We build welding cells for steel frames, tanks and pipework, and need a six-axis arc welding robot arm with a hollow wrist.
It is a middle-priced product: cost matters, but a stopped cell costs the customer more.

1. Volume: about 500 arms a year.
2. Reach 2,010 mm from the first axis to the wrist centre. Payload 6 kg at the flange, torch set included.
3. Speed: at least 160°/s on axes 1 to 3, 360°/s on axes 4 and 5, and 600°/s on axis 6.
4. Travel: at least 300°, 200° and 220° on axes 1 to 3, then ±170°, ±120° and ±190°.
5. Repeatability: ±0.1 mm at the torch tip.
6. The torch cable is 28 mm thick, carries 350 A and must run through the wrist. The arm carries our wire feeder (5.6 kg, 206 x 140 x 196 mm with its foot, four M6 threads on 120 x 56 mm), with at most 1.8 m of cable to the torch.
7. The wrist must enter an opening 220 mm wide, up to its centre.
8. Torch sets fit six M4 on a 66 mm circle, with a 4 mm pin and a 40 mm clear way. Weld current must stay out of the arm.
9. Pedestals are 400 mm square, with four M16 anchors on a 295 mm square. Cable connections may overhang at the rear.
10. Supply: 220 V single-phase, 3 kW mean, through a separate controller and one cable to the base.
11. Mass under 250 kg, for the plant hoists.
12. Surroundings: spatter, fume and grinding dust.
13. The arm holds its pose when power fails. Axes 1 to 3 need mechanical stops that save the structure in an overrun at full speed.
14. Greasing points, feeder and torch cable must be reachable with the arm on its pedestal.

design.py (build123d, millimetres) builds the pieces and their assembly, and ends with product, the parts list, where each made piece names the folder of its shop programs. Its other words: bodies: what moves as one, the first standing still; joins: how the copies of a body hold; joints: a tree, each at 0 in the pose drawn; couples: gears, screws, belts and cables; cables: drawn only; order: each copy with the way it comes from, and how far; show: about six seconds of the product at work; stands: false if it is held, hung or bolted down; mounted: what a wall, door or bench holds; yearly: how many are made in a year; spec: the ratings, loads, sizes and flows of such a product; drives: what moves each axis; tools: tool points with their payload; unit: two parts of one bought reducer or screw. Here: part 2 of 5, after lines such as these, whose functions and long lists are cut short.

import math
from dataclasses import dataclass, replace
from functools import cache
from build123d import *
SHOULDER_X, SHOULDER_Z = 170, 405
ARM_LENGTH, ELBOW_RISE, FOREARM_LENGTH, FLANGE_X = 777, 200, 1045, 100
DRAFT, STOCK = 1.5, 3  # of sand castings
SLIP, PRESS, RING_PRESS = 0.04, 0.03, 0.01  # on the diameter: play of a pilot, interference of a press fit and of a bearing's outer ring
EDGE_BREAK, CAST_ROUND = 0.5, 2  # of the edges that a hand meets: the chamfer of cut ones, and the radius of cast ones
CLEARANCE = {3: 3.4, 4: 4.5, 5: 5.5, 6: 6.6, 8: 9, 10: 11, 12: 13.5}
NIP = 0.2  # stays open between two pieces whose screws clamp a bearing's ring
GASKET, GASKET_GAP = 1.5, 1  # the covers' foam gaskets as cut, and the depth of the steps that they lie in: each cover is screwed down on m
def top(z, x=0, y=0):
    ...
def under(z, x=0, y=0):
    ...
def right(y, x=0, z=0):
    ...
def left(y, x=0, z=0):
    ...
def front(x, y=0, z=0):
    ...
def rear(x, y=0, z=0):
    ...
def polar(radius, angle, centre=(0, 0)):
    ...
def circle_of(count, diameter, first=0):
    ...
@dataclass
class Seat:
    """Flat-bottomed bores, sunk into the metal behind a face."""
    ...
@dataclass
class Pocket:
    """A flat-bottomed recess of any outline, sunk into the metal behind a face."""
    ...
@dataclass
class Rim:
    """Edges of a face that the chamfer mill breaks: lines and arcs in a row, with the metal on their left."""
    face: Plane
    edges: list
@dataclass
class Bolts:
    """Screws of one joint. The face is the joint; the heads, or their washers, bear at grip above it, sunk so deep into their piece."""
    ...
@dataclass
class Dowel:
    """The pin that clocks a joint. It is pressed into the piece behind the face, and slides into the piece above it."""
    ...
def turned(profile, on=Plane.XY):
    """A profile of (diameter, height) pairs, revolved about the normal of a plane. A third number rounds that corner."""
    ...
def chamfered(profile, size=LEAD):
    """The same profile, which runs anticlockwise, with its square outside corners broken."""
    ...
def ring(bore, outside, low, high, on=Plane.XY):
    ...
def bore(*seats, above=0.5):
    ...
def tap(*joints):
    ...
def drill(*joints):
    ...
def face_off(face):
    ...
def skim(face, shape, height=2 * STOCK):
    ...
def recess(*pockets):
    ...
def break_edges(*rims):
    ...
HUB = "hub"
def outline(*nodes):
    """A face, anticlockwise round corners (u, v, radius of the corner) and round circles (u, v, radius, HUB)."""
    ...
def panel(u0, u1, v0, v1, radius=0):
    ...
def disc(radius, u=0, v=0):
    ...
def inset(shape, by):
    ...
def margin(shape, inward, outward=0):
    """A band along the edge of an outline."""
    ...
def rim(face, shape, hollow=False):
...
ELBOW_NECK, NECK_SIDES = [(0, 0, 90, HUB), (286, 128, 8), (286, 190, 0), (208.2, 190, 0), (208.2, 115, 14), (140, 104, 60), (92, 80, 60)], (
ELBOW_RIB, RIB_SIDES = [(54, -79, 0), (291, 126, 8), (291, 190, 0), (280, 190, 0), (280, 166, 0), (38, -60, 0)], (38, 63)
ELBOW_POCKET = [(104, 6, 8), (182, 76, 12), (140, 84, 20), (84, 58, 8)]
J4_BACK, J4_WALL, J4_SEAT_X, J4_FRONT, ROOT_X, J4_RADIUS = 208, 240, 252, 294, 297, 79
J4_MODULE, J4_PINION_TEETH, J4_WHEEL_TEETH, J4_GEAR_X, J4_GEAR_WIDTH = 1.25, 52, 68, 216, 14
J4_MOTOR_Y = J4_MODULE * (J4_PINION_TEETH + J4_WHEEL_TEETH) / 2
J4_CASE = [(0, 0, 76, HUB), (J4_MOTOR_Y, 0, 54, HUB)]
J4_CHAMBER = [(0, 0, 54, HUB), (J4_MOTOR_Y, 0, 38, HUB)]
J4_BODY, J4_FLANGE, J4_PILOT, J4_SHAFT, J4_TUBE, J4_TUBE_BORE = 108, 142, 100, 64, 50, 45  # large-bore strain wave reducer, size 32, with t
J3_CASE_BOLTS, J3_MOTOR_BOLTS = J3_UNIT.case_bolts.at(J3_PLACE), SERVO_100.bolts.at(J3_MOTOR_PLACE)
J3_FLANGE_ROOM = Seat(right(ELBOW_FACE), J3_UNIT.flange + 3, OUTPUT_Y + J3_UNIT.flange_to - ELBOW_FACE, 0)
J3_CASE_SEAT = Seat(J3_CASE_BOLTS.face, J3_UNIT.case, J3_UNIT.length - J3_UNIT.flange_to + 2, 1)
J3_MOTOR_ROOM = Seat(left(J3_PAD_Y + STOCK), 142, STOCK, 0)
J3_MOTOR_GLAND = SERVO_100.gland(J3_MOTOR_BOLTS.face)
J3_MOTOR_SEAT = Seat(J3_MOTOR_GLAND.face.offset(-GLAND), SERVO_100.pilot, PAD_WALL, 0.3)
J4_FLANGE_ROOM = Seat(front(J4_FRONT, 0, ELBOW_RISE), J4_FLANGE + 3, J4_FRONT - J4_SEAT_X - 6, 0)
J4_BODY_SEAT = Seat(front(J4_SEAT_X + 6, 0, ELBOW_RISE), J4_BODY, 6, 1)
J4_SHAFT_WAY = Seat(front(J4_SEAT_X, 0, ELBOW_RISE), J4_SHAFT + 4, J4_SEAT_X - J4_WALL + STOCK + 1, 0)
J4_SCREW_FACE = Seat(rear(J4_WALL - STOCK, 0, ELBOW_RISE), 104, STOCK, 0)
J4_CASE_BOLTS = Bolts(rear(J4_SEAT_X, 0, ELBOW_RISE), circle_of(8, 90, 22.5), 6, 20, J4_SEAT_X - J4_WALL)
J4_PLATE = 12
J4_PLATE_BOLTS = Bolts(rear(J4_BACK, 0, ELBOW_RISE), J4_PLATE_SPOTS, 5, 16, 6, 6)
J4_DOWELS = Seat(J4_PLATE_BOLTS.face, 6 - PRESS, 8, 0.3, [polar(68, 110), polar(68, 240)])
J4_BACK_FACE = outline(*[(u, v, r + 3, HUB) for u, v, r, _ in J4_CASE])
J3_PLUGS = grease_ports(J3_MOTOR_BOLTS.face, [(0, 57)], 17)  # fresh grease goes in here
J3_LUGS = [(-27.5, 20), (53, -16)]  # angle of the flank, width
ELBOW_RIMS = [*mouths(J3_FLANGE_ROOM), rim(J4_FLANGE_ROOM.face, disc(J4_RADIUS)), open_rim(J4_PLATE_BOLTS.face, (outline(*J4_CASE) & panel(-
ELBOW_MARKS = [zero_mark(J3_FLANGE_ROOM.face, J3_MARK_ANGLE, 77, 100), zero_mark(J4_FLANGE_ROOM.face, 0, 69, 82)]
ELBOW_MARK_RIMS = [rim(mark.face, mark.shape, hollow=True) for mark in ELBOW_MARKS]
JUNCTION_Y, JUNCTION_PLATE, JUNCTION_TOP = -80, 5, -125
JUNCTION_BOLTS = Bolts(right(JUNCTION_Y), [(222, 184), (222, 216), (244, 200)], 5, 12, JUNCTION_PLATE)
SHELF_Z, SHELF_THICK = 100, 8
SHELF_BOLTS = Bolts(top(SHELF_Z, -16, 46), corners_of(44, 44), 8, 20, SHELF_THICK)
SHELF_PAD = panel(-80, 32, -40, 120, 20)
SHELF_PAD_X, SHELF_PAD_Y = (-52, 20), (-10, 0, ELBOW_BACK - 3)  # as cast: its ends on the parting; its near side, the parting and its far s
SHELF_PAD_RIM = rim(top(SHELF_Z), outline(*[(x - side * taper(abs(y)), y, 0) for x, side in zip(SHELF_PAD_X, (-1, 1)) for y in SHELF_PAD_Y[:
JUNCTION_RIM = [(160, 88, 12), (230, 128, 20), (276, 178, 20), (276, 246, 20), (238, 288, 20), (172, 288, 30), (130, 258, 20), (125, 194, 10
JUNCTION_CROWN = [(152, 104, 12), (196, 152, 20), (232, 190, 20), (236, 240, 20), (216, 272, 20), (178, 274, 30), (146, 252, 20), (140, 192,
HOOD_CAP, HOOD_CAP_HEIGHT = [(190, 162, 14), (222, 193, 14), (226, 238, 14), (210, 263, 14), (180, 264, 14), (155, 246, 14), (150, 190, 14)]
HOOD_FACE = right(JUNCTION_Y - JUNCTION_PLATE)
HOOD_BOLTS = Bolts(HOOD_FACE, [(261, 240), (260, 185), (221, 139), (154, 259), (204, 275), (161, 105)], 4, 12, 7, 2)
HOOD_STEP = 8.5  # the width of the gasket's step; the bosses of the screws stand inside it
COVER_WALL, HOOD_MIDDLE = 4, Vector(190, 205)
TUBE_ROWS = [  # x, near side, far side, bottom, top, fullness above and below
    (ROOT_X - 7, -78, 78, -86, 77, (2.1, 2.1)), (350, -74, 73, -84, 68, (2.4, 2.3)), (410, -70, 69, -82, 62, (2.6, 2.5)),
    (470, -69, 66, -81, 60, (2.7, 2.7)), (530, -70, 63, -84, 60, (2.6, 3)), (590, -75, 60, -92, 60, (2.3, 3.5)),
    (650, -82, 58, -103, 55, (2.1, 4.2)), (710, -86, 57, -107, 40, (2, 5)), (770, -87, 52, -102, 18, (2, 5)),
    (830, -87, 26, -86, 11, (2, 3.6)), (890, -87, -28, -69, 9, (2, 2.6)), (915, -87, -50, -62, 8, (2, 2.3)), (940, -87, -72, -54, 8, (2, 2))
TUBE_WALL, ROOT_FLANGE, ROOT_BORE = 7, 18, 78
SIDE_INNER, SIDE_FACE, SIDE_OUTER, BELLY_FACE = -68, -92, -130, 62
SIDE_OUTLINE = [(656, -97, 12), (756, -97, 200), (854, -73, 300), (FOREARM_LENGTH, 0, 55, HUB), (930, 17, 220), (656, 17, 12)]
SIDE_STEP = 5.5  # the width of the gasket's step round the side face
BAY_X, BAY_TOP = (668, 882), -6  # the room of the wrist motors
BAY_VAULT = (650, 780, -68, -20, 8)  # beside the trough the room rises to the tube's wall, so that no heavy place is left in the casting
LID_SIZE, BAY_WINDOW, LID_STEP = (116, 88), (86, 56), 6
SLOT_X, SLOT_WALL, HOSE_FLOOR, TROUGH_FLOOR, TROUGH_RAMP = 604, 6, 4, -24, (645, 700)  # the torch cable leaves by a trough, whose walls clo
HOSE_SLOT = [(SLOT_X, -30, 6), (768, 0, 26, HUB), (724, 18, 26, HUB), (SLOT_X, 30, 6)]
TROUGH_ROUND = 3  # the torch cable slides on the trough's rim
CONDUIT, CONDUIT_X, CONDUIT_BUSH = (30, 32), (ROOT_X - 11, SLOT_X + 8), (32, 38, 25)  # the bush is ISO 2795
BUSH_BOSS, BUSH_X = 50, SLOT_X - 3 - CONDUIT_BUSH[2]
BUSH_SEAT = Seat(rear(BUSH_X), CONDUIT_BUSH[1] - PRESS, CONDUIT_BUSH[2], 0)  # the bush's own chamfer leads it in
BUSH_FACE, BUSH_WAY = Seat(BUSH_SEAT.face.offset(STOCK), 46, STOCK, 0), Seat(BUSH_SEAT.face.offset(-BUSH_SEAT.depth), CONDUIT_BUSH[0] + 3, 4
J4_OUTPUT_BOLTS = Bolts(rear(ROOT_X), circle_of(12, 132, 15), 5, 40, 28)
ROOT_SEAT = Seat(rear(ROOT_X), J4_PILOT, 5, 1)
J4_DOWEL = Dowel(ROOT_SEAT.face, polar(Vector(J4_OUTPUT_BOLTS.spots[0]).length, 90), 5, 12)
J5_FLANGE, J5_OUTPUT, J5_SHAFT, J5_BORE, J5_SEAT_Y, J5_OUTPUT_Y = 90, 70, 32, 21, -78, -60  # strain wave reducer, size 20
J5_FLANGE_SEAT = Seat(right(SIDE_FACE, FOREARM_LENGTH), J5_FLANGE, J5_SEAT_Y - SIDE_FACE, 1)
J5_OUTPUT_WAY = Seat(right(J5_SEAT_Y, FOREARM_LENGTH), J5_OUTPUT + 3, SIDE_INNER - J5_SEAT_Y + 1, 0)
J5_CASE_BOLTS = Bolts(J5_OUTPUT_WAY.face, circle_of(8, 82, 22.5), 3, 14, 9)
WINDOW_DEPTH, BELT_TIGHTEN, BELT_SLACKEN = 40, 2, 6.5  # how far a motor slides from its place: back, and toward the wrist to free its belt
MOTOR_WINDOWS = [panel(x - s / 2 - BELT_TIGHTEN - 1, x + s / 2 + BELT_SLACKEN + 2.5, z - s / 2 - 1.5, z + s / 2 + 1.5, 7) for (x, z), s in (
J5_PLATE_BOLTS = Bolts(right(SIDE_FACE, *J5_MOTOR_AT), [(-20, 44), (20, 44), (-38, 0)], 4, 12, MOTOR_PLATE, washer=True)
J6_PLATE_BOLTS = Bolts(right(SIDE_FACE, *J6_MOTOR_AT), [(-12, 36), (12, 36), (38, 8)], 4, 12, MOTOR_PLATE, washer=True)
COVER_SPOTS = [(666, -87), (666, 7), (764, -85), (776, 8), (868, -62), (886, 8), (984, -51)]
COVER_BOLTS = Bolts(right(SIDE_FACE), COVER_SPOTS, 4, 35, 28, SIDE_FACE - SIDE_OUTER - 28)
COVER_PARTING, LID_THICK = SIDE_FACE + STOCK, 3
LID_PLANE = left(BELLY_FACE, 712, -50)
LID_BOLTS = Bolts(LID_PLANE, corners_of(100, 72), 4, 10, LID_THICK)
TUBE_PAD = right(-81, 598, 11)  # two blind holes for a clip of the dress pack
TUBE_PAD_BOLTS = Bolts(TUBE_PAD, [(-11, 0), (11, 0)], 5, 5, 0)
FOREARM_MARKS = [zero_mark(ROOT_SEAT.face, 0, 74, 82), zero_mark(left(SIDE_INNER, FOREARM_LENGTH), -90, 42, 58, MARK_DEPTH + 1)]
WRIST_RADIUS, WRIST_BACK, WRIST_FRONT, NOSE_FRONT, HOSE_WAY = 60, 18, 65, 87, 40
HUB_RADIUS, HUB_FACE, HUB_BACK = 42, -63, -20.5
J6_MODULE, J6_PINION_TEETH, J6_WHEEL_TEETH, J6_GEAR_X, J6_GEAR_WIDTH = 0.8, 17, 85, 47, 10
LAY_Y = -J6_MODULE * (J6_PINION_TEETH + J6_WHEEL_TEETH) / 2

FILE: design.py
SMALL_BEARING, GEAR_BEARING = (8, 16, 5), (8, 22, 7)  # 688 and 608, sealed; the wrist is greased for life
J6_BEARING, J6_BEARING_X = (60, 76, 8), 59  # crossed roller
REAR_SEAL, NOSE_SEAL, SLEEVE_SEAL = (45, 52, 4), (65, 75, 7), (20, 26, 4)
NOSE_SEAT = Seat(front(WRIST_FRONT), 100, WRIST_FRONT - J6_BEARING_X)
RING_ROOM = Seat(front(J6_BEARING_X), 72, J6_BEARING_X - J6_GEAR_X + 2, 0)
REAR_SEAL_SEAT = Seat(front(J6_GEAR_X - 2), REAR_SEAL[1], REAR_SEAL[2])
HOSE_BUSH = (44, 50, 20, 2)  # outside, flange, length, flange's thickness
TAIL_ROOM = Seat(front(J6_GEAR_X - 2 - REAR_SEAL[2]), HOSE_BUSH[1] + 0.4, 6, 0)
HOSE_BORE = Seat(TAIL_ROOM.face.offset(-TAIL_ROOM.depth), HOSE_BUSH[0], HOSE_BUSH[2] - 1, 0)
# The layshaft runs in an eccentric cartridge, which goes in from behind. The shim ahead of it sets the play of the bevel gears;
# two screws on its flat turn it until the spur gears run without play, and lock it
CARTRIDGE_D, CARTRIDGE_X, ECCENTRIC, CARTRIDGE_FLAT = 26, (22.5, 43.5), 0.6, 11.9
SPACER_X, LAY_SHIM = (CARTRIDGE_X[0] + GEAR_BEARING[2], CARTRIDGE_X[1] - GEAR_BEARING[2]), (19, 25.9, 0, 0.5)  # DIN 988
LAY_BORE = Seat(rear(WRIST_BACK, LAY_Y, ECCENTRIC), CARTRIDGE_D, CARTRIDGE_X[1] + LAY_SHIM[3] - WRIST_BACK, 0)
PINION_ROOM = Seat(front(J6_BEARING_X, LAY_Y), 17, J6_BEARING_X - CARTRIDGE_X[1], 0)
END_CAP = (35, 7)
CAP_SEAT = Seat(rear(-HUB_RADIUS - 0.5, LAY_Y), END_CAP[0], 11.5, 0)
LAY_ACCESS = Seat(CAP_SEAT.face.offset(-CAP_SEAT.depth), 32, 16, 0)
CARTRIDGE_SCREWS = Bolts(top(26, sum(SPACER_X) / 2, LAY_Y), [(0, -5.5), (0, 5.5)], 6, 14, 0, through=18)
CARTRIDGE_SCREW_WAYS = Seat(CARTRIDGE_SCREWS.face.offset(29), CLEARANCE[6], 29, 0, CARTRIDGE_SCREWS.spots)
HUB_SEAT = Seat(right(HUB_FACE), J5_OUTPUT, J5_OUTPUT_Y - HUB_FACE)
BEVEL_ROOM = Seat(right(J5_OUTPUT_Y), 46, 35.5, 0)
J5_OUTPUT_BOLTS = Bolts(left(J5_OUTPUT_Y), [polar(30, side + a) for side in (90, 270) for a in (-22.5, 0, 22.5)], 4, 40, 32, 7.5, washer=True)
J5_DOWEL = Dowel(right(J5_OUTPUT_Y), polar(30, 140), 4, 10)
NOSE_BOLTS = Bolts(front(WRIST_FRONT), circle_of(6, 109, 30), 4, 12, 6)
HUB_MARK, NOSE_MARK, FLANGE_MARK = zero_mark(HUB_SEAT.face, 90, 40, 48), zero_mark(top(NOSE_FRONT), 30, 42, 52), zero_mark(top(FLANGE_X), 30, 39, 43, FLANGE_X - NOSE_FRONT - 0.5)


# ---------------------------------------------------------------- Base
def base_skin():
    height = BASE_TOP + STOCK - PLATE_UNDER
    parting, skirt = top(PLATE_UNDER), BASE_RADIUS - BASE_WALL - taper(height, BASE_DRAFT)
    with BuildPart() as skin:
        add(drafted(parting, panel(-PLATE_SIZE / 2, PLATE_SIZE / 2, -PLATE_SIZE / 2, PLATE_SIZE / 2, 30), PLATE_TOP - PLATE_UNDER, 0, (3, 0), 3))
        foot = drafted(parting, panel(-FOOT_SIZE / 2, FOOT_SIZE / 2, -FOOT_SIZE / 2, FOOT_SIZE / 2, FOOT_CORNER), FOOT_TOP - PLATE_UNDER, PLATE_UNDER + STOCK, (2, 0), 3)
        blend(skin, [at * foot for at in GridLocations(FOOT_PITCH, FOOT_PITCH, 2, 2)], 6)
        blend(skin, drafted(parting, disc(BASE_RADIUS), height, draft=BASE_DRAFT), 4)
        blend(skin, drafted(parting, panel(NECK_X - 6, -120, -NECK_HALF, NECK_HALF, 6), NECK_TOP - PLATE_UNDER, 0, (2, 0), BASE_DRAFT), 4)
        blend(skin, drafted(parting, panel(NECK_X - 5.5, -145, -STOP_PAD - 4, STOP_PAD + 4, 5), STOP_PAD_TOP - PLATE_UNDER, draft=BASE_DRAFT), 4)
        add(drafted(under(BASE_TOP + STOCK), disc(skirt), BASE_TOP + STOCK - DECK_TOP, 0, (6, 0), 2), mode=Mode.SUBTRACT)
    return skin.part


def base_room():
    with BuildPart() as room:
        add(drafted(top(-STOCK), disc(BASE_RADIUS - BASE_WALL), DECK_UNDER + STOCK, 0, (8, 0), BASE_DRAFT))
        for u, v in BASE_COVER_BOLTS.spots:
            add(drafted(top(-STOCK), outline((u, v, 8, HUB), (1.1 * u, 1.1 * v, 12, HUB)), 28, 0, (3, 0)), mode=Mode.SUBTRACT)
        add(prism(front(NECK_X - 8), panel(*NECK_WINDOW, 12), 60))
        add(drafted(rear(NECK_X + 64), panel(12 - NECK_HALF, NECK_HALF - 12, 10 - DECK_UNDER, -30, 12), 50, 0, (4, 0), 0))
        add(ring(0, J1_TUBE - 2 * STOCK, DECK_UNDER - 1, DECK_TOP + 1))
    return room.part


def foot_rims():
    """Round the spot faces and the holes in the feet."""
    face, floor = top(FOOT_TOP), top(FOOT_TOP - ANCHOR_FACES.depth)
    arc = lambda plane, centre, radius, start, turn: Rim(plane, [Edge.make_three_point_arc(*[polar(radius, start + turn * t, centre) for t in (0, 0.5, 1)])])
    rims = mouths(ANCHOR_FACES, replace(ANCHOR_HOLES, face=floor), replace(BASE_DOWELS, face=face)) + thread_mouths(replace(EYEBOLTS, face=floor))
    for u, v in EYEBOLT_FACES.spots:
        corner = math.copysign((FOOT_PITCH - FOOT_SIZE) / 2 + FOOT_CORNER, u), math.copysign((FOOT_PITCH + FOOT_SIZE) / 2 - FOOT_CORNER, v)
        rims.append(arc(face, (u, v), EYEBOLT_FACES.d / 2, math.degrees(math.atan2(v, u)) + EYEBOLT_FREE, -2 * EYEBOLT_FREE))
        rims.append(arc(floor, corner, FOOT_CORNER - taper(floor.origin.Z - PLATE_UNDER, 3), math.copysign(90, v) - FOOT_BREAKOUT * (u * v < 0), FOOT_BREAKOUT))
    return rims


def make_base():
    with BuildPart() as base:
        add(base_skin())
        add(base_room(), mode=Mode.SUBTRACT)
        for face in (under(0), top(BASE_TOP)):
            face_off(face)
        skim(rear(NECK_X), NECK_FACE, 10)
        bore(ANCHOR_FACES, ANCHOR_HOLES, EYEBOLT_FACES, BASE_DOWELS, BASE_COVER_SEAT, CARRIER_SEAT, DECK_SPOT, TUBE_SEAT, TUBE_GLAND, UNION_FACE)
        add(ring(*BASE_STEP, -GASKET_GAP, 0, BASE_COVER_BOLTS.face), mode=Mode.SUBTRACT)
        recess(STOP_SLOT, BOX_STEP, BASE_MARK, J1_SLOT)
        break_edges(DRUM_RIM, NECK_RIM, *PLATE_RIMS, rim(J1_SLOT.face, J1_SLOT.shape, hollow=True))
        break_edges(*STOP_SLOT_RIMS, *foot_rims())
        drill(J1_OUTPUT_BOLTS)
        tap(J1_TUBE_BOLTS, J1_STOP_BOLTS, BOX_BOLTS, EARTH_BOLTS, EYEBOLTS, J1_DRAIN, UNION_PORT, BASE_COVER_BOLTS)
    return base.part


# ---------------------------------------------------------------- Turret
def roofed(body, low, high, radius=0):
    """Gives the level faces of an upright body their draft, from the parting at y = 0, and their edges this radius."""
    low_end, high_end = low + taper(200), high - taper(200)
    body = (body & prism(front(-300), outline((0, low, 0), (200, low_end, 0), (200, high_end, 0), (0, high, 0), (-200, high_end, 0), (-200, low_end, 0)), 600)).solid()
    level = [edge for face in body.faces() if abs(face.normal_at().Z) > 0.9 for edge in face.edges()]
    return body.fillet(radius, [edge for edge in level if level.count(edge) == 1]) if radius else body


def lug(centre, angle, reach, width):
    """A stop lug with one flank on the ray at this angle."""
    root, tip = polar(reach - 48, angle, centre), polar(reach, angle, centre)
    nodes = [(*root, 0), (*tip, 4), (*polar(width, angle + 90, tip), 6), (*polar(width * 1.6, angle + 90, root), 0)]
    return outline(*nodes[:: 1 if width > 0 else -1])


def cored(steps, on):
    """The core of a stepped bore, which leaves stock on its diameters."""
    return turned([(0, steps[0][1]), *[(d - 2 * STOCK, *rest) for d, *rest in steps], (0, steps[-1][1])], on)


def turret_skin():
    shoulder, underside = (SHOULDER_X, SHOULDER_Z), TURRET_Z - 5.5
    with BuildPart() as skin:
        add(roofed(ring(0, 2 * DISC_RADIUS, 200, 300), underside, DISC_TOP, CAST_ROUND))
        housing = turned([(0, 246), (2 * HOUSING_RADIUS + 40, 246), (2 * HOUSING_RADIUS + 40, 253), (2 * HOUSING_RADIUS + 4, 253, 14), (2 * HOUSING_RADIUS - 2, HOUSING_TOP + 2, 14), (0, HOUSING_TOP + 2)])
        add(roofed(housing, 240, HOUSING_TOP))
        add(roofed(prism(top(240), MOTOR_BLOCK, 120), 246, PAD_Z, CAST_ROUND))
        add(drafted(right(0), TAIL, STOCK - TAIL_SIDE, 30, (2, 2)))
        add(drafted(right(0), panel(-204, -150, 264, 274, 3), STOCK + 2 - TAIL_SIDE, 33, (1, 1)))  # its ledge
        add(drafted(TURRET_HOLDER.face.offset(TAIL_SIDE), TAIL_NOTCH, 60, draft=-DRAFT), mode=Mode.SUBTRACT)
        blend(skin, drafted(right(0), SIDE_PAD_FOOT, HOUSING_RADIUS + 6, 0, (2, 0)), 2)
        add(drafted(right(SHOULDER_FACE - 130), disc(J2_UNIT.flange / 2 + 9, *shoulder), 0, 130), mode=Mode.SUBTRACT)
        add(drafted(right(SHOULDER_FACE - 130), disc(BUFFER_BOSS + 10, *polar(J2_BUFFER_REACH, J2_BUFFER_ANGLE + J2_BACK_STOP, shoulder)), 0, 130), mode=Mode.SUBTRACT)
        add(drafted(right(ROOF_RELIEF_Y), outline(*ROOF_RELIEF), 80, draft=-DRAFT), mode=Mode.SUBTRACT)
        add(drafted(right(0), outline((70, 244, 0), (194, 244, 0), (200, 284, 30), (*shoulder, SHOULDER_RADIUS - 5, HUB), (44, 330, 0)), 36, 54, (5, 8)))
        add(drafted(right(0), disc(SHOULDER_RADIUS + 1, *shoulder), -SHOULDER_FACE, SHOULDER_BACK, (3, 8)))
        add(drafted(right(0), outline(*[(*polar(radius, BARREL_RIB[0], shoulder), BARREL_RIB[1], HUB) for radius in (SHOULDER_RADIUS - 4, SHOULDER_RADIUS + 4)]), 0, SHOULDER_BACK - 10, (0, 3)))
        blend(skin, drafted(right(0), lug(shoulder, J2_LUG_ANGLE, J2_BUFFER_REACH + 12, -20), 38, 10, (2, 2)), 3)
        add(drafted(right(0), panel(STOP_PIN_X - 26, STOP_PIN_X + 28, TURRET_Z + 2.5, STOP_PIN_Z[1] + 10, 6), -STOP_PIN_SCREW.face.origin.Y, 26, (2, 2)))  # socket of the stop pin
    return skin.part


def turret_room():
    wall = J2_PAD_Y - PAD_WALL
    with BuildPart() as room:
        add(turned([(0, 225), (J1_UNIT.case - 2 * STOCK, 225), (J1_UNIT.case - 2 * STOCK, 256), (184, 264), (184, CHAMBER_TOP, 4), (70, CHAMBER_TOP), (70, PAD_Z + 10), (0, PAD_Z + 10)]))
        add(turned([(0, 271), (60, 271, 4), (SERVO_130.pilot - 2 * STOCK, 296, 4), (SERVO_130.pilot - 2 * STOCK, PAD_Z + 10), (0, PAD_Z + 10)], top(0, *J1_MOTOR_AT)))
        steps = [(J2_FLANGE_ROOM.d, SHOULDER_FACE - 1), (J2_FLANGE_ROOM.d, -14, 4), (J2_UNIT.case, -14), (J2_UNIT.case, wall, 6), (SERVO_130.pilot, wall),
                 (SERVO_130.pilot, J2_PAD_Y + STOCK), (J2_MOTOR_ROOM.d, J2_PAD_Y + STOCK, 4), (J2_MOTOR_ROOM.d, SHOULDER_BACK + 1)]
        add(cored(steps, left(0, SHOULDER_X, SHOULDER_Z)))
    return room.part


def make_turret():
    with BuildPart() as turret:
        add(turret_skin())
        add(turret_room(), mode=Mode.SUBTRACT)
        add(ring(0, 2 * DISC_RADIUS + 10, TURRET_Z - 10, TURRET_Z), mode=Mode.SUBTRACT)
        bore(J1_CASE_SEAT, CENTRE_SEAT, CENTRE_RELIEF, J1_SEAL_SEAT, HARNESS_BORE, HARNESS_MOUTH, J1_MOTOR_FACE, J1_MOTOR_GLAND, J1_MOTOR_SEAT, J1_PLUG_FACES, STOP_PIN_FACE, STOP_PIN_SEAT)
        bore(J2_FLANGE_ROOM, J2_CASE_SEAT, J2_MOTOR_ROOM, J2_MOTOR_GLAND, J2_MOTOR_SEAT, BREATHER_FACE)
        skim(TURRET_HOLDER.face, TAIL_FACE)
        recess(SIDE_PAD, *TURRET_MARKS)
        break_edges(DISC_RIM, J1_MOTOR_RIM, SIDE_PAD_RIM, TAIL_RIM, *SHOULDER_RIMS, *thread_mouths(SIDE_PAD_BOLTS, STOP_PIN_SCREW))
        tap(J1_CASE_BOLTS, J1_MOTOR_BOLTS, J2_CASE_BOLTS, J2_MOTOR_BOLTS, J1_PLUGS, J2_PLUGS, BREATHER_PORT, SIDE_PAD_BOLTS, TURRET_HOLDER, STOP_PIN_SCREW)
    return turret.part


# ---------------------------------------------------------------- Lower arm
def arm_skin():
    parting = right(ARM_PARTING)
    with BuildPart() as skin:
        add(drafted(parting, outline(*ARM_OUTLINE), ARM_PARTING - ARM_OUTER + 10, ARM_INNER - ARM_PARTING, (0, 9), ARM_DRAFT))
        ramp = outline((-200, -150, 0), (ARM_OUTER, -150, 0), (ARM_OUTER, ARM_RAMP[0], 130), (ARM_STEP, ARM_RAMP[1], 40), (ARM_STEP, 900, 0), (-200, 900, 0))
        add(prism(front(-200), ramp, 400), mode=Mode.SUBTRACT)
        crown = [face for face in skin.faces() if face.normal_at().Y < -0.8]
        fillet([edge for face in crown for edge in face.edges() if sum(edge in other.edges() for other in crown) == 1], 15)
        for scoop, floor in ((LOW_SCOOP, LOW_FLOOR), (HIGH_SCOOP, HIGH_FLOOR)):
            add(drafted(right(ARM_OUTER - 1), outline(*scoop), 0, floor - ARM_OUTER + 1, (0, 3), ARM_DRAFT), mode=Mode.SUBTRACT)
            fillet(skin.edges(Select.NEW), CAST_ROUND)
        for seat, z in zip(ARM_SEATS, (0, ARM_LENGTH)):
            blend(skin, turned([(0, -3), (seat.d + 18, -3), (seat.d + 13, ARM_BOSS + STOCK - ARM_INNER), (0, ARM_BOSS + STOCK - ARM_INNER)], left(ARM_INNER, 0, z)), 4)
        for x, z in BUFFER_SPOTS:
            blend(skin, drafted(left(ARM_INNER - 3, x, z), disc(BUFFER_BOSS + 1), ARM_BOSS + STOCK - ARM_INNER + 3, 0, draft=3), 4)
        for x, z, height in ARM_BOSSES:
            blend(skin, drafted(right(ARM_OUTER + 2), disc(BOSS_RADIUS, x, z), height + 4, 0, (2, 0), BOSS_DRAFT), 3)
        blend(skin, drafted(right(ARM_OUTER + 2), panel(-84, -14, 206, 222, 5), 5, 0, (1, 0), 8), 2)
    return skin.part


def arm_room():
    with BuildPart() as room:
        inside = inset(outline(*ARM_OUTLINE), ARM_WALL + 1)
        add(prism(right(ARM_INNER - ARM_WALL), inside, ARM_INNER - ARM_OUTER - 2 * ARM_WALL))
        add(prism(top(ARM_ROOM[0]), panel(-200, 200, -200, 0), ARM_ROOM[1] - ARM_ROOM[0]), mode=Mode.INTERSECT)
        fillet(room.edges().filter_by(Axis.Y, reverse=True).filter_by(lambda e: e.length > 1), 8)
        for x, z in ARM_PORTS:
            add(ring(0, PORT_SEATS.d - 2 * STOCK, -ARM_WALL - 1, 1, left(ARM_INNER, x, z)))
        for axis in SCOOP_AXES:
            add(axis.location * ring(0, TRUNK_PORT, -80, -25, front(0, 0, TRUNK_PORT_RISE)))
    return room.part

def make_lower_arm():
    with BuildPart() as arm:
        add(arm_skin())
        add(arm_room(), mode=Mode.SUBTRACT)
        face_off(left(ARM_BOSS))
        bore(*ARM_SEATS, PORT_SEATS, BUFFER_SEATS, ARM_EARTH_FACE, *BOSS_FACES, *OUTLET_FACES, *ARM_MARKS)
        recess(*ARM_SLOTS)
        break_edges(*BOSS_RIMS, *BUFFER_RIMS, *mouths(*OUTLET_FACES), *counterbore_mouths(J2_OUTPUT_BOLTS, J3_OUTPUT_BOLTS), *[rim(slot.face, slot.shape, hollow=True) for slot in ARM_SLOTS])
        drill(J2_OUTPUT_BOLTS, J3_OUTPUT_BOLTS)
        tap(BUFFER_BOLTS, ARM_EARTH_BOLTS, *ARM_BRACKET_BOLTS, *BOSS_BOLTS, *ARM_PLUGS)
    return arm.part


# ---------------------------------------------------------------- Elbow
def saddle(side_view, sides, hubs):
    """The neck flares into the round case of J4, so that no crevice lies where it bends most."""
    near, far, low = 0.2 - sides[0], sides[1] - 0.2, -ELBOW_RISE / 2
    across = outline((near, low, 0), (far, low, 0), (far, -80, 25), *[(u, v, radius - 0.5, HUB) for u, v, radius, _ in hubs], (near, -86, 25))
    return prism(front(J4_BACK - 12, 0, ELBOW_RISE), across, 100) & drafted(right(0), inset(outline(*side_view), 0.1), 80, 120)


def elbow_skin():
    parting, axis = right(0), front(0, 0, ELBOW_RISE)
    with BuildPart() as skin:
        add(drafted(parting, disc(ELBOW_RADIUS + 1), -ELBOW_FACE, ELBOW_BACK, (3, 6)))
        blend(skin, drafted(parting, outline(*ELBOW_NECK), *NECK_SIDES, (4, 4)), 6)
        add(drafted(parting, outline(*ELBOW_RIB), *RIB_SIDES, (3, 3)))
        add(drafted(parting, disc(28, 198, 80), 36, 0, (5, 0), 3))
        add(prism(axis.offset(190), outline(*J4_CASE), 80) & drafted(parting, panel(J4_BACK - 5, 258, 100, 300), 100, 150))
        add(ring(0, 2 * J4_RADIUS, 240, 300, axis) & drafted(parting, panel(230, J4_FRONT + 4, 100, 300), 100, 100))
        add(saddle(ELBOW_NECK, NECK_SIDES, J4_CASE[::-1]) & drafted(parting, panel(180, 257.5, 90, 300), 100, 150))
        add(saddle(ELBOW_RIB, RIB_SIDES, [(0, 0, J4_RADIUS, HUB)]))
        blend(skin, drafted(parting, panel(J4_BACK + 1, 255, 172, 228, 8), STOCK - JUNCTION_Y), 2)
        add(drafted(parting, panel(*SHELF_PAD_X, 70, SHELF_Z + 4, 4), -SHELF_PAD_Y[0], SHELF_PAD_Y[-1]))
        for angle, width in J3_LUGS:
            blend(skin, drafted(parting, lug((0, 0), angle, J3_BUFFER_REACH + 7, width), 39, 8, (2, 2)), 2)
        add(drafted(right(RIB_SIDES[1] + 1), outline(*ELBOW_POCKET), RIB_SIDES[1], 0, (4, 0), 2), mode=Mode.SUBTRACT)
    return skin.part


def elbow_room():
    wall, axis = J3_PAD_Y - PAD_WALL, front(0, 0, ELBOW_RISE)
    with BuildPart() as room:
        steps = [(J3_FLANGE_ROOM.d, ELBOW_FACE - 1), (J3_FLANGE_ROOM.d, -20, 4), (J3_UNIT.case, -20), (J3_UNIT.case, wall, 4), (SERVO_100.pilot, wall),
                 (SERVO_100.pilot, J3_PAD_Y + STOCK), (162, J3_PAD_Y + STOCK, 5), (166, ELBOW_BACK + 1)]
        add(cored(steps, left(0)))
        add(drafted(axis.offset(J4_BACK - 10), outline(*J4_CHAMBER), J4_WALL - STOCK - J4_BACK + 10, 0, (3, 0), 0))
        steps = [(J4_SHAFT_WAY.d, J4_BACK), (J4_SHAFT_WAY.d, J4_SEAT_X + STOCK), (J4_BODY, J4_SEAT_X + STOCK, 3), (J4_BODY, J4_SEAT_X + 9), (J4_FLANGE_ROOM.d, J4_SEAT_X + 9, 4), (J4_FLANGE_ROOM.d, J4_FRONT + 10)]
        add(cored(steps, axis))
    return room.part


def make_elbow():
    with BuildPart() as elbow:
        add(elbow_skin())
        add(elbow_room(), mode=Mode.SUBTRACT)
        for face in (front(J4_FRONT), right(JUNCTION_Y)):
            face_off(face)
        skim(J4_PLATE_BOLTS.face, J4_BACK_FACE, 30)
        skim(top(SHELF_Z), SHELF_PAD)
        bore(J3_FLANGE_ROOM, J3_CASE_SEAT, J3_MOTOR_ROOM, J3_MOTOR_GLAND, J3_MOTOR_SEAT, J4_FLANGE_ROOM, J4_BODY_SEAT, J4_SHAFT_WAY, J4_SCREW_FACE, J4_DOWELS)
        recess(*ELBOW_MARKS)
        break_edges(*ELBOW_RIMS, SHELF_PAD_RIM, *mouths(J3_MOTOR_ROOM))
        break_edges(*ELBOW_MARK_RIMS)
        drill(J4_CASE_BOLTS)
        tap(J3_CASE_BOLTS, J3_MOTOR_BOLTS, J4_PLATE_BOLTS, JUNCTION_BOLTS, SHELF_BOLTS, J3_PLUGS)
    return elbow.part


def hood(wall=0):
    levels = ((JUNCTION_RIM, JUNCTION_Y - JUNCTION_PLATE + STOCK), (JUNCTION_CROWN, JUNCTION_TOP + wall))
    with BuildPart() as body:
        loft([right(y) * (inset(outline(*nodes), 1.3 * wall) if wall else outline(*nodes)) for nodes, y in levels], ruled=True)
        fillet(body.faces().sort_by(Axis.Y)[0].edges(), 6 - wall * 0.8)
    return body.part


def scallop(spot, radius):
    """The recess of a screw, open toward the rim."""
    outward = Vector(spot) + (Vector(spot) - HOOD_MIDDLE).normalized() * 20
    return outline((*spot, radius, HUB), (outward.X, outward.Y, radius + 8, HUB))


def elbow_cover_skin():
    floor = HOOD_BOLTS.grip + HOOD_BOLTS.sunk
    with BuildPart() as skin:
        add(hood())
        add(drafted(right(JUNCTION_TOP), outline(*HOOD_CAP), HOOD_CAP_HEIGHT, draft=40))
        for spot in HOOD_BOLTS.spots:
            add(drafted(HOOD_FACE.offset(floor), scallop(spot, 6), 40, draft=-DRAFT), mode=Mode.SUBTRACT)
    return skin.part


def elbow_cover_room():
    with BuildPart() as room:
        add(hood(COVER_WALL))
        add(drafted(right(JUNCTION_TOP + COVER_WALL), inset(outline(*HOOD_CAP), 2), HOOD_CAP_HEIGHT, draft=40))
        for spot in HOOD_BOLTS.spots:
            add(drafted(HOOD_FACE.offset(-STOCK - 1), scallop(spot, 6 + COVER_WALL), 50, draft=-DRAFT), mode=Mode.SUBTRACT)
    return room.part


def make_elbow_cover():
    with BuildPart() as cover:
        add(elbow_cover_skin())
        add(elbow_cover_room(), mode=Mode.SUBTRACT)
        face_off(left(JUNCTION_Y - JUNCTION_PLATE))
        add(prism(HOOD_FACE, margin(outline(*JUNCTION_RIM), HOOD_STEP, 2), GASKET_GAP), mode=Mode.SUBTRACT)
        drill(HOOD_BOLTS)
    return cover.part


# ---------------------------------------------------------------- Forearm
def lid_bounds(more=0, size=LID_SIZE):
    return -size[0] / 2 - more, size[0] / 2 + more, -size[1] / 2 - more, size[1] / 2 + more


def lid_step():
    return Pocket(LID_PLANE, panel(*lid_bounds(LID_STEP, BAY_WINDOW), 10 + LID_STEP), GASKET_GAP)


def forearm_rims():
    """Round the gasket's step on the side face, the pad of the dress pack, and the face of the lid."""
    _, _, high, low = lid_bounds(2)
    flank = [(LID_SIZE[0] / 2 + 1.5 - taper(v - LID_PLANE.origin.Z), v, radius) for v, radius in ((high - 9, 4), (low, 8))]
    return (rim(right(SIDE_FACE + GASKET_GAP), outline(*SIDE_OUTLINE)), rim(TUBE_PAD, panel(-19.7, 19.7, -TUBE_PAD.origin.Z - 2, 9, 2)),
            rim(LID_PLANE, outline(*flank, *[(-u, v, radius) for u, v, radius in flank[::-1]])))


def root_edge():
    return lofted(TUBE_ROWS).split(rear(ROOT_X), Keep.BOTTOM).faces().sort_by(Axis.X)[0].outer_wire()


def root_chamfer(fullness=(2.12, 2.12)):
    box = root_edge().bounding_box()
    cone = [section(ROOT_X + EDGE_BREAK + k, box.min.Y - k, box.max.Y + k, box.min.Z - k, box.max.Z + k, fullness) for k in (-3, 3)]
    return ring(0, 2.5 * J4_RADIUS, -1, 3, front(ROOT_X)) - Solid.make_loft(cone, ruled=True)


def forearm_skin():
    with BuildPart() as skin:
        add(prism(right(100), outline(*SIDE_OUTLINE), 200))
        add(drafted(top(0), panel(600, 1110, -110, SIDE_INNER), 70, 110), mode=Mode.INTERSECT)
        inner = [edge for face in skin.faces() if face.normal_at().Y > 0.9 for edge in face.edges()]
        fillet([edge for edge in inner if inner.count(edge) == 1], CAST_ROUND)
        add(lofted(TUBE_ROWS))
        add(drafted(top(0), panel(ROOT_X - 5.5, 1200, SIDE_FACE - 4.5, 200), 120, 120), mode=Mode.INTERSECT)
        x, y, z = TUBE_PAD.origin
        add(drafted(top(0), panel(x - 20, x + 20, y - STOCK, y + 20, 3), z + 9, 2, (2, 1)))
        back, ahead, high, low = lid_bounds(2)
        pad = prism(LID_PLANE.offset(-50), outline((back, high - 9, 4), (ahead, high - 9, 4), (ahead, low, 10), (back, low, 10)), 60)
        add(pad & drafted(top(0), panel(LID_PLANE.origin.X - LID_SIZE[0] / 2 - 1.5, LID_PLANE.origin.X + LID_SIZE[0] / 2 + 1.5, 0, BELLY_FACE + 4.5), 20, 100))
    return skin.part


def hose_slot(wall=0):
    """The trough of the torch cable, or what its walls take up as well."""
    shape, low, high = inset(outline(*HOSE_SLOT), -wall) if wall else outline(*HOSE_SLOT), TROUGH_FLOOR - wall, HOSE_FLOOR - wall
    floor = outline((SLOT_X - 20, low, 0), (TROUGH_RAMP[0] + wall / 4, low, 30), (TROUGH_RAMP[1] + wall / 4, high, 30), (820, high, 0), (820, 100, 0), (SLOT_X - 20, 100, 0))
    return (drafted(top(HOSE_FLOOR), shape, 80) + prism(top(HOSE_FLOOR - 40), shape, 40)) & prism(right(100), floor, 200)


def forearm_room():
    with BuildPart() as room:
        add(lofted(TUBE_ROWS[:-2], TUBE_WALL))
        start, (step, end) = ROOT_X + ROOT_FLANGE, BAY_X
        extent = outline((start, -120, 0), (end, -120, 0), (end, BAY_TOP, 6), (step, BAY_TOP, 6), (step, 120, 0), (start, 120, 0))
        add(prism(right(100), extent, 200) + prism(top(BAY_TOP - 10), panel(*BAY_VAULT), 80), mode=Mode.INTERSECT)
        add(ring(0, ROOT_BORE, ROOT_X - 10, ROOT_X + ROOT_FLANGE + 1, front(0)))
        add(prism(LID_PLANE.offset(-32), panel(*lid_bounds(0, BAY_WINDOW), 10), 42))
        add(hose_slot(SLOT_WALL), mode=Mode.SUBTRACT)
        add(ring(0, BUSH_BOSS, BUSH_X - STOCK, SLOT_X, front(0)), mode=Mode.SUBTRACT)
        add([hose_slot(), ring(0, CONDUIT_BUSH[0], BUSH_X - STOCK - 1, SLOT_X + 2, front(0))])
    return room.part


def forearm_casting():
    with BuildPart() as casting:
        add(forearm_skin())
        add(forearm_room(), mode=Mode.SUBTRACT)
        fillet(casting.edges(Select.NEW).filter_by(lambda edge: edge.center().X > SLOT_X and edge.center().Z > HOSE_FLOOR), TROUGH_ROUND)
    return casting.part


def make_forearm():
    with BuildPart() as forearm:
        add(forearm_casting())
        for face in (rear(ROOT_X), right(SIDE_FACE)):
            face_off(face)
        add(root_chamfer(), mode=Mode.SUBTRACT)
        skim(LID_PLANE, panel(*lid_bounds(12), 16))
        skim(TUBE_PAD, panel(-25, 25, -16, 16))
        skim(right(SIDE_FACE + GASKET_GAP), margin(outline(*SIDE_OUTLINE), SIDE_STEP, 2))
        bore(ROOT_SEAT, BUSH_FACE, BUSH_SEAT, BUSH_WAY, J5_FLANGE_SEAT, J5_OUTPUT_WAY, J4_DOWEL.tight)
        recess(lid_step(), *FOREARM_MARKS)
        break_edges(*forearm_rims())
        for window in MOTOR_WINDOWS:
            skim(right(SIDE_FACE + WINDOW_DEPTH), window, WINDOW_DEPTH + 1)
        tap(J4_OUTPUT_BOLTS, J5_CASE_BOLTS, J5_PLATE_BOLTS, J6_PLATE_BOLTS, COVER_BOLTS, LID_BOLTS, TUBE_PAD_BOLTS)
    return forearm.part


def belt_cover_skin():
    return drafted(right(COVER_PARTING), outline(*SIDE_OUTLINE), COVER_PARTING - SIDE_OUTER, 0, (6, 0))


def belt_cover_rim():
    face = left(SIDE_FACE)
    return rim(face, face.to_local_coords(right(SIDE_FACE) * inset(outline(*SIDE_OUTLINE), taper(STOCK))))


def belt_cover_room():
    depth = COVER_PARTING - SIDE_OUTER - COVER_WALL
    with BuildPart() as room:
        add(drafted(right(COVER_PARTING), inset(outline(*SIDE_OUTLINE), COVER_WALL), depth, 0, (2.5, 0)))
        for x, z in COVER_SPOTS:
            add(drafted(right(COVER_PARTING - depth - 1), disc(8, x, z), 0, depth + 2), mode=Mode.SUBTRACT)
    return max(room.solids(), key=lambda solid: solid.volume)


def make_belt_cover():
    with BuildPart() as cover:
        add(belt_cover_skin())
        add(belt_cover_room(), mode=Mode.SUBTRACT)
        face_off(left(SIDE_FACE))
        drill(COVER_BOLTS)
        break_edges(belt_cover_rim(), *counterbore_mouths(COVER_BOLTS))
    return cover.part


# ---------------------------------------------------------------- Wrist
def wrist_skin():
    with BuildPart() as skin:
        barrel = [(0, WRIST_BACK - 1), (50, WRIST_BACK - 1), (2 * WRIST_RADIUS - 14, WRIST_BACK + 5), (2 * WRIST_RADIUS, WRIST_BACK + 14), (2 * WRIST_RADIUS, 80), (0, 80)]
        add(turned(barrel, front(0)) & drafted(top(0), panel(WRIST_BACK - 0.5, 90, -80, 80), 70, 70))
        add(prism(right(0), outline((0, 0, HUB_RADIUS, HUB), (43, -55, 8), (43, 55, 8)), 70) & drafted(top(0), panel(-60, 42.5, HUB_FACE - STOCK, HUB_BACK), 60, 60))
        add(drafted(top(0), panel(-80, WRIST_FRONT + STOCK + 1, -80, 80), 70, 70), mode=Mode.INTERSECT)
    return skin.part


def make_wrist_body():
    with BuildPart() as wrist:
        add(wrist_skin())
        for face in (front(WRIST_FRONT), right(HUB_FACE)):
            face_off(face)
        bore(NOSE_SEAT, RING_ROOM, REAR_SEAL_SEAT, TAIL_ROOM, HOSE_BORE, PINION_ROOM, HUB_SEAT, BEVEL_ROOM, J5_DOWEL.tight)
        bore(CAP_SEAT, LAY_ACCESS, LAY_BORE, CARTRIDGE_SCREW_WAYS)
        recess(HUB_MARK)
        drill(J5_OUTPUT_BOLTS)
        tap(NOSE_BOLTS, CARTRIDGE_SCREWS)
    return wrist.part


# ---------------------------------------------------------------- Turned pieces: profiles of (diameter, height) pairs
# The guard tubes and the sleeve end in the lead-in that DIN 3760 asks for their seals
J1_TUBE_PROFILE = chamfered([(J1_TUBE_BORE, DECK_FACE + 1), (J1_TUBE_BORE + 7, DECK_FACE - 5), (90, DECK_FACE - 5), (90, DECK_FACE), (J1_TUBE - SLIP, DECK_FACE), (J1_TUBE - SLIP, J1_TUBE_TOP - 5.5),
                             (J1_TUBE - 4, J1_TUBE_TOP), (J1_TUBE_BORE, J1_TUBE_TOP)], 1)
J4_PILOT_END, J4_TUBE_FACE, J4_TUBE_END, J4_TUBE_FLANGE = ROOT_X + 4, J4_BACK - J4_PLATE, ROOT_X + 9, 76  # the tube of J4 stands still, on the motor plate
J4_TUBE_BOLTS = Bolts(under(J4_TUBE_FACE), circle_of(3, 65, 60), 4, 12, 5)
J4_TUBE_BACK = J4_TUBE_FACE - J4_TUBE_BOLTS.grip
J4_TUBE_PROFILE = chamfered([(J4_TUBE_BORE, J4_TUBE_BACK + 2), (J4_TUBE_BORE + 3, J4_TUBE_BACK), (J4_TUBE_FLANGE, J4_TUBE_BACK), (J4_TUBE_FLANGE, J4_TUBE_FACE), (J4_TUBE - SLIP, J4_TUBE_FACE),
                             (J4_TUBE - SLIP, J4_TUBE_END - 4), (J4_TUBE - 3, J4_TUBE_END), (J4_TUBE_BORE, J4_TUBE_END)], 0.3)
J4_TUBE_FLAT = Pocket(under(J4_TUBE_BACK), panel(J4_MOTOR_Y - SERVO_80.square / 2 - 2, 45, -30, 30), J4_TUBE_BOLTS.grip + 0.5)  # beside the motor
CONDUIT_BOLTS = Bolts(under(J4_TUBE_BACK), [polar(31, angle) for angle in (98, 140)], 4, 10, 5, through=J4_TUBE_BOLTS.grip + 3, washer=True)
LEAD_D, LEAD_CIRCLE, LEAD_ANGLES = 5.5, 38.6, (190, 160, 130, 100)  # the leads of J5 and J6, and their grooves in the lead guide
CONDUIT_TIP, GUIDE_X = CONDUIT_BUSH[0] - 0.2, (150, J4_TUBE_END + 6)
CONDUIT_PROFILE = [(CONDUIT[0], CONDUIT_X[0]), (CONDUIT[1], CONDUIT_X[0]), (CONDUIT[1], BUSH_X - 10), (CONDUIT_TIP, BUSH_X - 8), (CONDUIT_TIP, CONDUIT_X[1] - 1.5), (CONDUIT_TIP - 0.8, CONDUIT_X[1]),
                   (CONDUIT[0] + 0.4, CONDUIT_X[1]), (CONDUIT[0], CONDUIT_X[1] - 1)]
STOP_PIN_PROFILE = chamfered([(0, STOP_PIN_Z[0]), (STOP_PIN - SLIP, STOP_PIN_Z[0]), (STOP_PIN - SLIP, STOP_PIN_Z[1]), (0, STOP_PIN_Z[1])], 1)
J1_PINION_Z = (J1_MOTOR_Z - J1_GEAR_Z - J1_GEAR_WIDTH - 1, J1_MOTOR_Z - J1_GEAR_Z + 1)  # along the motor's shaft
J1_PINION_TIP, J1_WASHER_Z = J1_MODULE * (J1_PINION_TEETH + 2), SERVO_130.shaft_length + 1
J1_PINION_PROFILE = chamfered([(SERVO_130.shaft + 0.02, SERVO_130.pilot_height + 2), (37, SERVO_130.pilot_height + 2), (37, J1_PINION_Z[0]), (J1_PINION_TIP, J1_PINION_Z[0]),
                               (J1_PINION_TIP, J1_PINION_Z[1]), (29, J1_PINION_Z[1]), (29, J1_WASHER_Z), (SERVO_130.shaft + 0.02, J1_WASHER_Z)])
J4_PINION_Z = J4_GEAR_X + 2 - J4_BACK + J4_PLATE
J4_PINION_TIP, J4_WASHER_Z = J4_MODULE * (J4_PINION_TEETH + 2), SERVO_80.shaft_length + 2
J4_PINION_PROFILE = chamfered([(SERVO_80.shaft + 0.02, SERVO_80.pilot_height + 2), (28, SERVO_80.pilot_height + 2), (28, J4_PINION_Z), (J4_PINION_TIP, J4_PINION_Z),
                               (J4_PINION_TIP, J4_WASHER_Z), (SERVO_80.shaft + 0.02, J4_WASHER_Z)])
J4_WHEEL_TIP, J4_SHAFT_END = J4_MODULE * (J4_WHEEL_TEETH + 2), J4_GEAR_X + 5
J4_WHEEL_PROFILE = chamfered([(J4_TUBE + 1.5, J4_GEAR_X), (J4_WHEEL_TIP, J4_GEAR_X), (J4_WHEEL_TIP, J4_GEAR_X + J4_GEAR_WIDTH), (J4_SHAFT + SLIP, J4_GEAR_X + J4_GEAR_WIDTH),
                              (J4_SHAFT + SLIP, J4_SHAFT_END), (J4_TUBE + 1.5, J4_SHAFT_END)])
J4_WHEEL_BOLTS = Bolts(under(J4_SHAFT_END), circle_of(6, 57.5), 3, 12, 5)
CROSS_BEARINGS, SLEEVE_D, BEVEL_BORE = (64, 104), 26, 6  # measured outward from the wrist centre; each bearing goes in from its own end
CROSS_COLLAR, SLEEVE_END, SLEEVE_STEP = CROSS_BEARINGS[0] + GEAR_BEARING[2], CROSS_BEARINGS[1] + SMALL_BEARING[2], 74
GEAR_BEARING_SEAT, SMALL_BEARING_SEAT = GEAR_BEARING[1] - RING_PRESS, SMALL_BEARING[1] - RING_PRESS
SLEEVE_PILOT, SLEEVE_FLANGE, SLEEVE_FACE = SLEEVE_D - 0.02, 43, 3 - J5_OUTPUT_Y
SLEEVE_BOLTS = Bolts(under(SLEEVE_FACE), circle_of(4, 35, 45), 3, 8, SLEEVE_FACE + J5_OUTPUT_Y)
SLEEVE_PROFILE = chamfered([(GEAR_BEARING_SEAT, -J5_OUTPUT_Y), (SLEEVE_FLANGE, -J5_OUTPUT_Y), (SLEEVE_FLANGE, SLEEVE_FACE), (SLEEVE_PILOT, SLEEVE_FACE), (SLEEVE_PILOT, SLEEVE_STEP), (SLEEVE_SEAL[0], SLEEVE_STEP),
                            (SLEEVE_SEAL[0], SLEEVE_END - 2), (SLEEVE_SEAL[0] - 2, SLEEVE_END), (SMALL_BEARING_SEAT, SLEEVE_END), (SMALL_BEARING_SEAT, CROSS_BEARINGS[1]), (14, CROSS_BEARINGS[1]),
                            (14, CROSS_COLLAR + 1), (19, CROSS_COLLAR + 1), (19, CROSS_COLLAR), (GEAR_BEARING_SEAT, CROSS_COLLAR)], 0.3)
JOURNAL = SMALL_BEARING[0] - 0.005  # a push fit: only the outer rings are pressed, so no fitting force passes through the balls
CROSS_SHAFT_PROFILE = chamfered([(0, 52), (BEVEL_BORE - 0.02, 52), (BEVEL_BORE - 0.02, CROSS_BEARINGS[0]), (JOURNAL, CROSS_BEARINGS[0]), (JOURNAL, CROSS_COLLAR), (10, CROSS_COLLAR),
                                 (10, CROSS_BEARINGS[1]), (JOURNAL, CROSS_BEARINGS[1]), (JOURNAL, 121), (0, 121)], 0.3)
KEY_SIDE, SCREW_SIDE = Plane((0, 0, 0), (0, 0, 1), (1, 0, 0)), Plane((0, 0, 0), (0, 0, 1), (-1, 0, 0))
KEY_WIDTH, KEY_LENGTH, KEY_DEPTH, CROSS_KEY, LAY_KEY = 2, 10, 1.2, 115, 16  # DIN 6885 A; where the two keys lie
KEY_FLOOR, WRIST_SHAFT = KEY_SIDE.offset(SMALL_BEARING[0] / 2 - KEY_DEPTH), replace(SERVO_40, key=KEY_WIDTH, key_proud=KEY_WIDTH - KEY_DEPTH)
PIN_HOLE = Seat(KEY_SIDE.offset(BEVEL_BORE / 2), 2, BEVEL_BORE + 1, 0, [(60, 0)])  # for a spring pin, ISO 8752
J6_PINION_TIP, J6_WHEEL_TIP, LAY_END = J6_MODULE * (J6_PINION_TEETH + 2), J6_MODULE * (J6_WHEEL_TEETH + 2), 7
LAYSHAFT_PROFILE = chamfered([(0, LAY_END), (JOURNAL, LAY_END), (JOURNAL, CARTRIDGE_X[1]), (11, CARTRIDGE_X[1]), (11, J6_GEAR_X - 1),
                              (J6_PINION_TIP, J6_GEAR_X - 1), (J6_PINION_TIP, J6_GEAR_X + J6_GEAR_WIDTH + 1), (0, J6_GEAR_X + J6_GEAR_WIDTH + 1)], 0.3)
BEVEL_WHEEL_FACE, LAY_WASHER = 6.5, (3.4, 12, 0, 1)

LAY_END_BOLT = Bolts(under(LAY_END), [(0, 0)], 3, 8, LAY_END - BEVEL_WHEEL_FACE + LAY_WASHER[3])  # clamps the wheel, the inner rings and the spacer against the shaft's shoulder
SPACER_PROFILE = chamfered([(8.2, SPACER_X[0]), (12, SPACER_X[0]), (12, SPACER_X[1]), (8.2, SPACER_X[1])], 0.3)
CARTRIDGE_SEAT, CARTRIDGE_PILOT = CARTRIDGE_D - 0.02, 17  # its outside as ground, and its bore as turned
CARTRIDGE_PROFILE = chamfered([(CARTRIDGE_PILOT, CARTRIDGE_X[0]), (CARTRIDGE_D - 0.6, CARTRIDGE_X[0]), (CARTRIDGE_SEAT, CARTRIDGE_X[0] + 0.8), (CARTRIDGE_SEAT, CARTRIDGE_X[1] - 0.8),
                               (CARTRIDGE_D - 0.6, CARTRIDGE_X[1]), (CARTRIDGE_PILOT, CARTRIDGE_X[1])], 0.2)
CARTRIDGE_BORES = [Seat(face, GEAR_BEARING_SEAT, GEAR_BEARING[2], 0.3) for face in (under(CARTRIDGE_X[0]), top(CARTRIDGE_X[1]))]  # on the layshaft's axis
CARTRIDGE_WAY = Seat(top(SPACER_X[1]), 19, SPACER_X[1] - SPACER_X[0] + 1, 0)
CARTRIDGE_SLOT = Pocket(left(CARTRIDGE_FLAT + 2, 0, sum(SPACER_X) / 2), panel(-14, 14, -3.3, 3.3, 3), 2)
RING_FACE, J6_SEAT, FLANGE_D = J6_BEARING_X + 4, J6_BEARING[0] + 0.005, 79
RING_GEAR_PROFILE = chamfered([(HOSE_WAY, J6_GEAR_X - 8), (REAR_SEAL[0] - 2.5, J6_GEAR_X - 8), (REAR_SEAL[0], J6_GEAR_X - 5), (REAR_SEAL[0], J6_GEAR_X), (J6_WHEEL_TIP, J6_GEAR_X), (J6_WHEEL_TIP, J6_GEAR_X + J6_GEAR_WIDTH),
                               (64, J6_GEAR_X + J6_GEAR_WIDTH), (64, J6_BEARING_X), (J6_SEAT, J6_BEARING_X), (J6_SEAT, RING_FACE), (HOSE_WAY, RING_FACE)], 0.4)
FLANGE_PROFILE = chamfered([(HOSE_WAY, RING_FACE + NIP), (J6_SEAT, RING_FACE + NIP), (J6_SEAT, J6_BEARING_X + J6_BEARING[2]), (NOSE_SEAL[0], J6_BEARING_X + J6_BEARING[2]), (NOSE_SEAL[0], NOSE_FRONT + 1),
                            (FLANGE_D, NOSE_FRONT + 1), (FLANGE_D, FLANGE_X), (HOSE_WAY, FLANGE_X)])
FLANGE_BOLTS = Bolts(top(RING_FACE), circle_of(6, 51, 30), 4, 35, 30, FLANGE_X - RING_FACE - 30)
NOSE_FLANGE, NOSE_GROOVE = WRIST_FRONT + NOSE_BOLTS.grip, J6_BEARING_X + 3
NOSE_PROFILE = chamfered([(J6_BEARING[1], J6_BEARING_X + NIP), (NOSE_SEAT.d - SLIP, J6_BEARING_X + NIP), (NOSE_SEAT.d - SLIP, WRIST_FRONT + NIP), (2 * WRIST_RADIUS, WRIST_FRONT + NIP),
                          (2 * WRIST_RADIUS, NOSE_FLANGE), (100, NOSE_FLANGE), (97, NOSE_FRONT - EDGE_BREAK), (97 - 2 * EDGE_BREAK, NOSE_FRONT), (NOSE_SEAL[1], NOSE_FRONT), (NOSE_SEAL[1], NOSE_FRONT - NOSE_SEAL[2]), (71, NOSE_FRONT - NOSE_SEAL[2]),
                          (71, J6_BEARING_X + J6_BEARING[2]), (J6_BEARING[1], J6_BEARING_X + J6_BEARING[2])])
TORCH_D, INSULATOR_D, MOUNT_PILOT, TORCH_CIRCLE, MOUNT_X, SENSOR_X = 78, 86, 48, 66, FLANGE_X + 11, FLANGE_X + 54
# The disc's collar sits on the flange's rim, and its spigot in the mount: both lie outside the way of the torch cable
INSULATOR_PROFILE = chamfered([(HOSE_WAY, FLANGE_X), (FLANGE_D + 0.1, FLANGE_X), (FLANGE_D + 0.1, FLANGE_X - 4), (INSULATOR_D, FLANGE_X - 4), (INSULATOR_D, MOUNT_X), (MOUNT_PILOT - 0.1, MOUNT_X),
                               (MOUNT_PILOT - 0.1, MOUNT_X + 4), (HOSE_WAY, MOUNT_X + 4)])
MOUNT_PROFILE = chamfered([(MOUNT_PILOT, MOUNT_X), (TORCH_D, MOUNT_X), (TORCH_D, SENSOR_X), (HOSE_WAY, SENSOR_X), (HOSE_WAY, MOUNT_X + 4.5), (MOUNT_PILOT, MOUNT_X + 4.5)])
TORCH_BOLTS = Bolts(top(FLANGE_X), circle_of(6, TORCH_CIRCLE), 4, 45, 39)
INSULATOR_HOLES = replace(TORCH_BOLTS, grip=MOUNT_X - FLANGE_X)
SCREW_BUSH = (6, 9, 2, 8)  # hole, counterbore, flange, shank: the bushes keep the screws off the mount, so that no weld current reaches the flange
BUSH_ROOMS = Seat(top(SENSOR_X), SCREW_BUSH[1], SENSOR_X - FLANGE_X - TORCH_BOLTS.grip + SCREW_BUSH[2], 0, TORCH_BOLTS.spots)
MOUNT_HOLES = Seat(BUSH_ROOMS.face.offset(-BUSH_ROOMS.depth), SCREW_BUSH[0], SENSOR_X - MOUNT_X - BUSH_ROOMS.depth + 1, 0, TORCH_BOLTS.spots)
TOOL_DOWEL = Seat(top(FLANGE_X), 4, 6, 0.3, [polar(TORCH_CIRCLE / 2, 90)])  # 4 H7
INSULATOR_DOWEL = Seat(under(FLANGE_X), 4.1, 4.5, 0, [polar(TORCH_CIRCLE / 2, -90)])
SECOND_DOWEL = replace(INSULATOR_DOWEL, face=top(MOUNT_X))  # opposite the first: each ends inside the disc
MOUNT_DOWEL = replace(TOOL_DOWEL, face=under(MOUNT_X), d=4.1, lead=0)
SENSOR_BOLTS = Bolts(top(SENSOR_X), circle_of(3, 64, 30), 4, 16, 8, 6)
SENSOR_DOWEL = Dowel(top(SENSOR_X), polar(32, 90), 4, 10)  # the torch goes back on one way only
ALONG_X, ALONG_Y = front(0).location, right(0).location
LAY_PLACE, J4_AXIS = front(0, LAY_Y).location, front(0, 0, ELBOW_RISE).location


def keyway(servo, low, high):
    skim(top(low), panel(0, servo.shaft / 2 + servo.key_proud + 0.3, -servo.key / 2 - 0.01, servo.key / 2 + 0.01), high - low)


def key_outline(middle=0):
    return outline(*[(middle + way * (KEY_LENGTH - KEY_WIDTH) / 2, 0, KEY_WIDTH / 2, HUB) for way in (-1, 1)])


def make_j1_guard_tube():
    with BuildPart() as tube:
        add(turned(J1_TUBE_PROFILE))
        drill(J1_TUBE_BOLTS)
    return tube.part


def make_j4_guard_tube():
    with BuildPart() as tube:
        add(turned(J4_TUBE_PROFILE))
        recess(J4_TUBE_FLAT)
        drill(J4_TUBE_BOLTS)
        tap(replace(CONDUIT_BOLTS, length=CONDUIT_BOLTS.rise + J4_TUBE_BOLTS.grip))
    return tube.part


def make_torch_conduit():
    with BuildPart() as conduit:
        add(turned(CONDUIT_PROFILE))
    return conduit.part
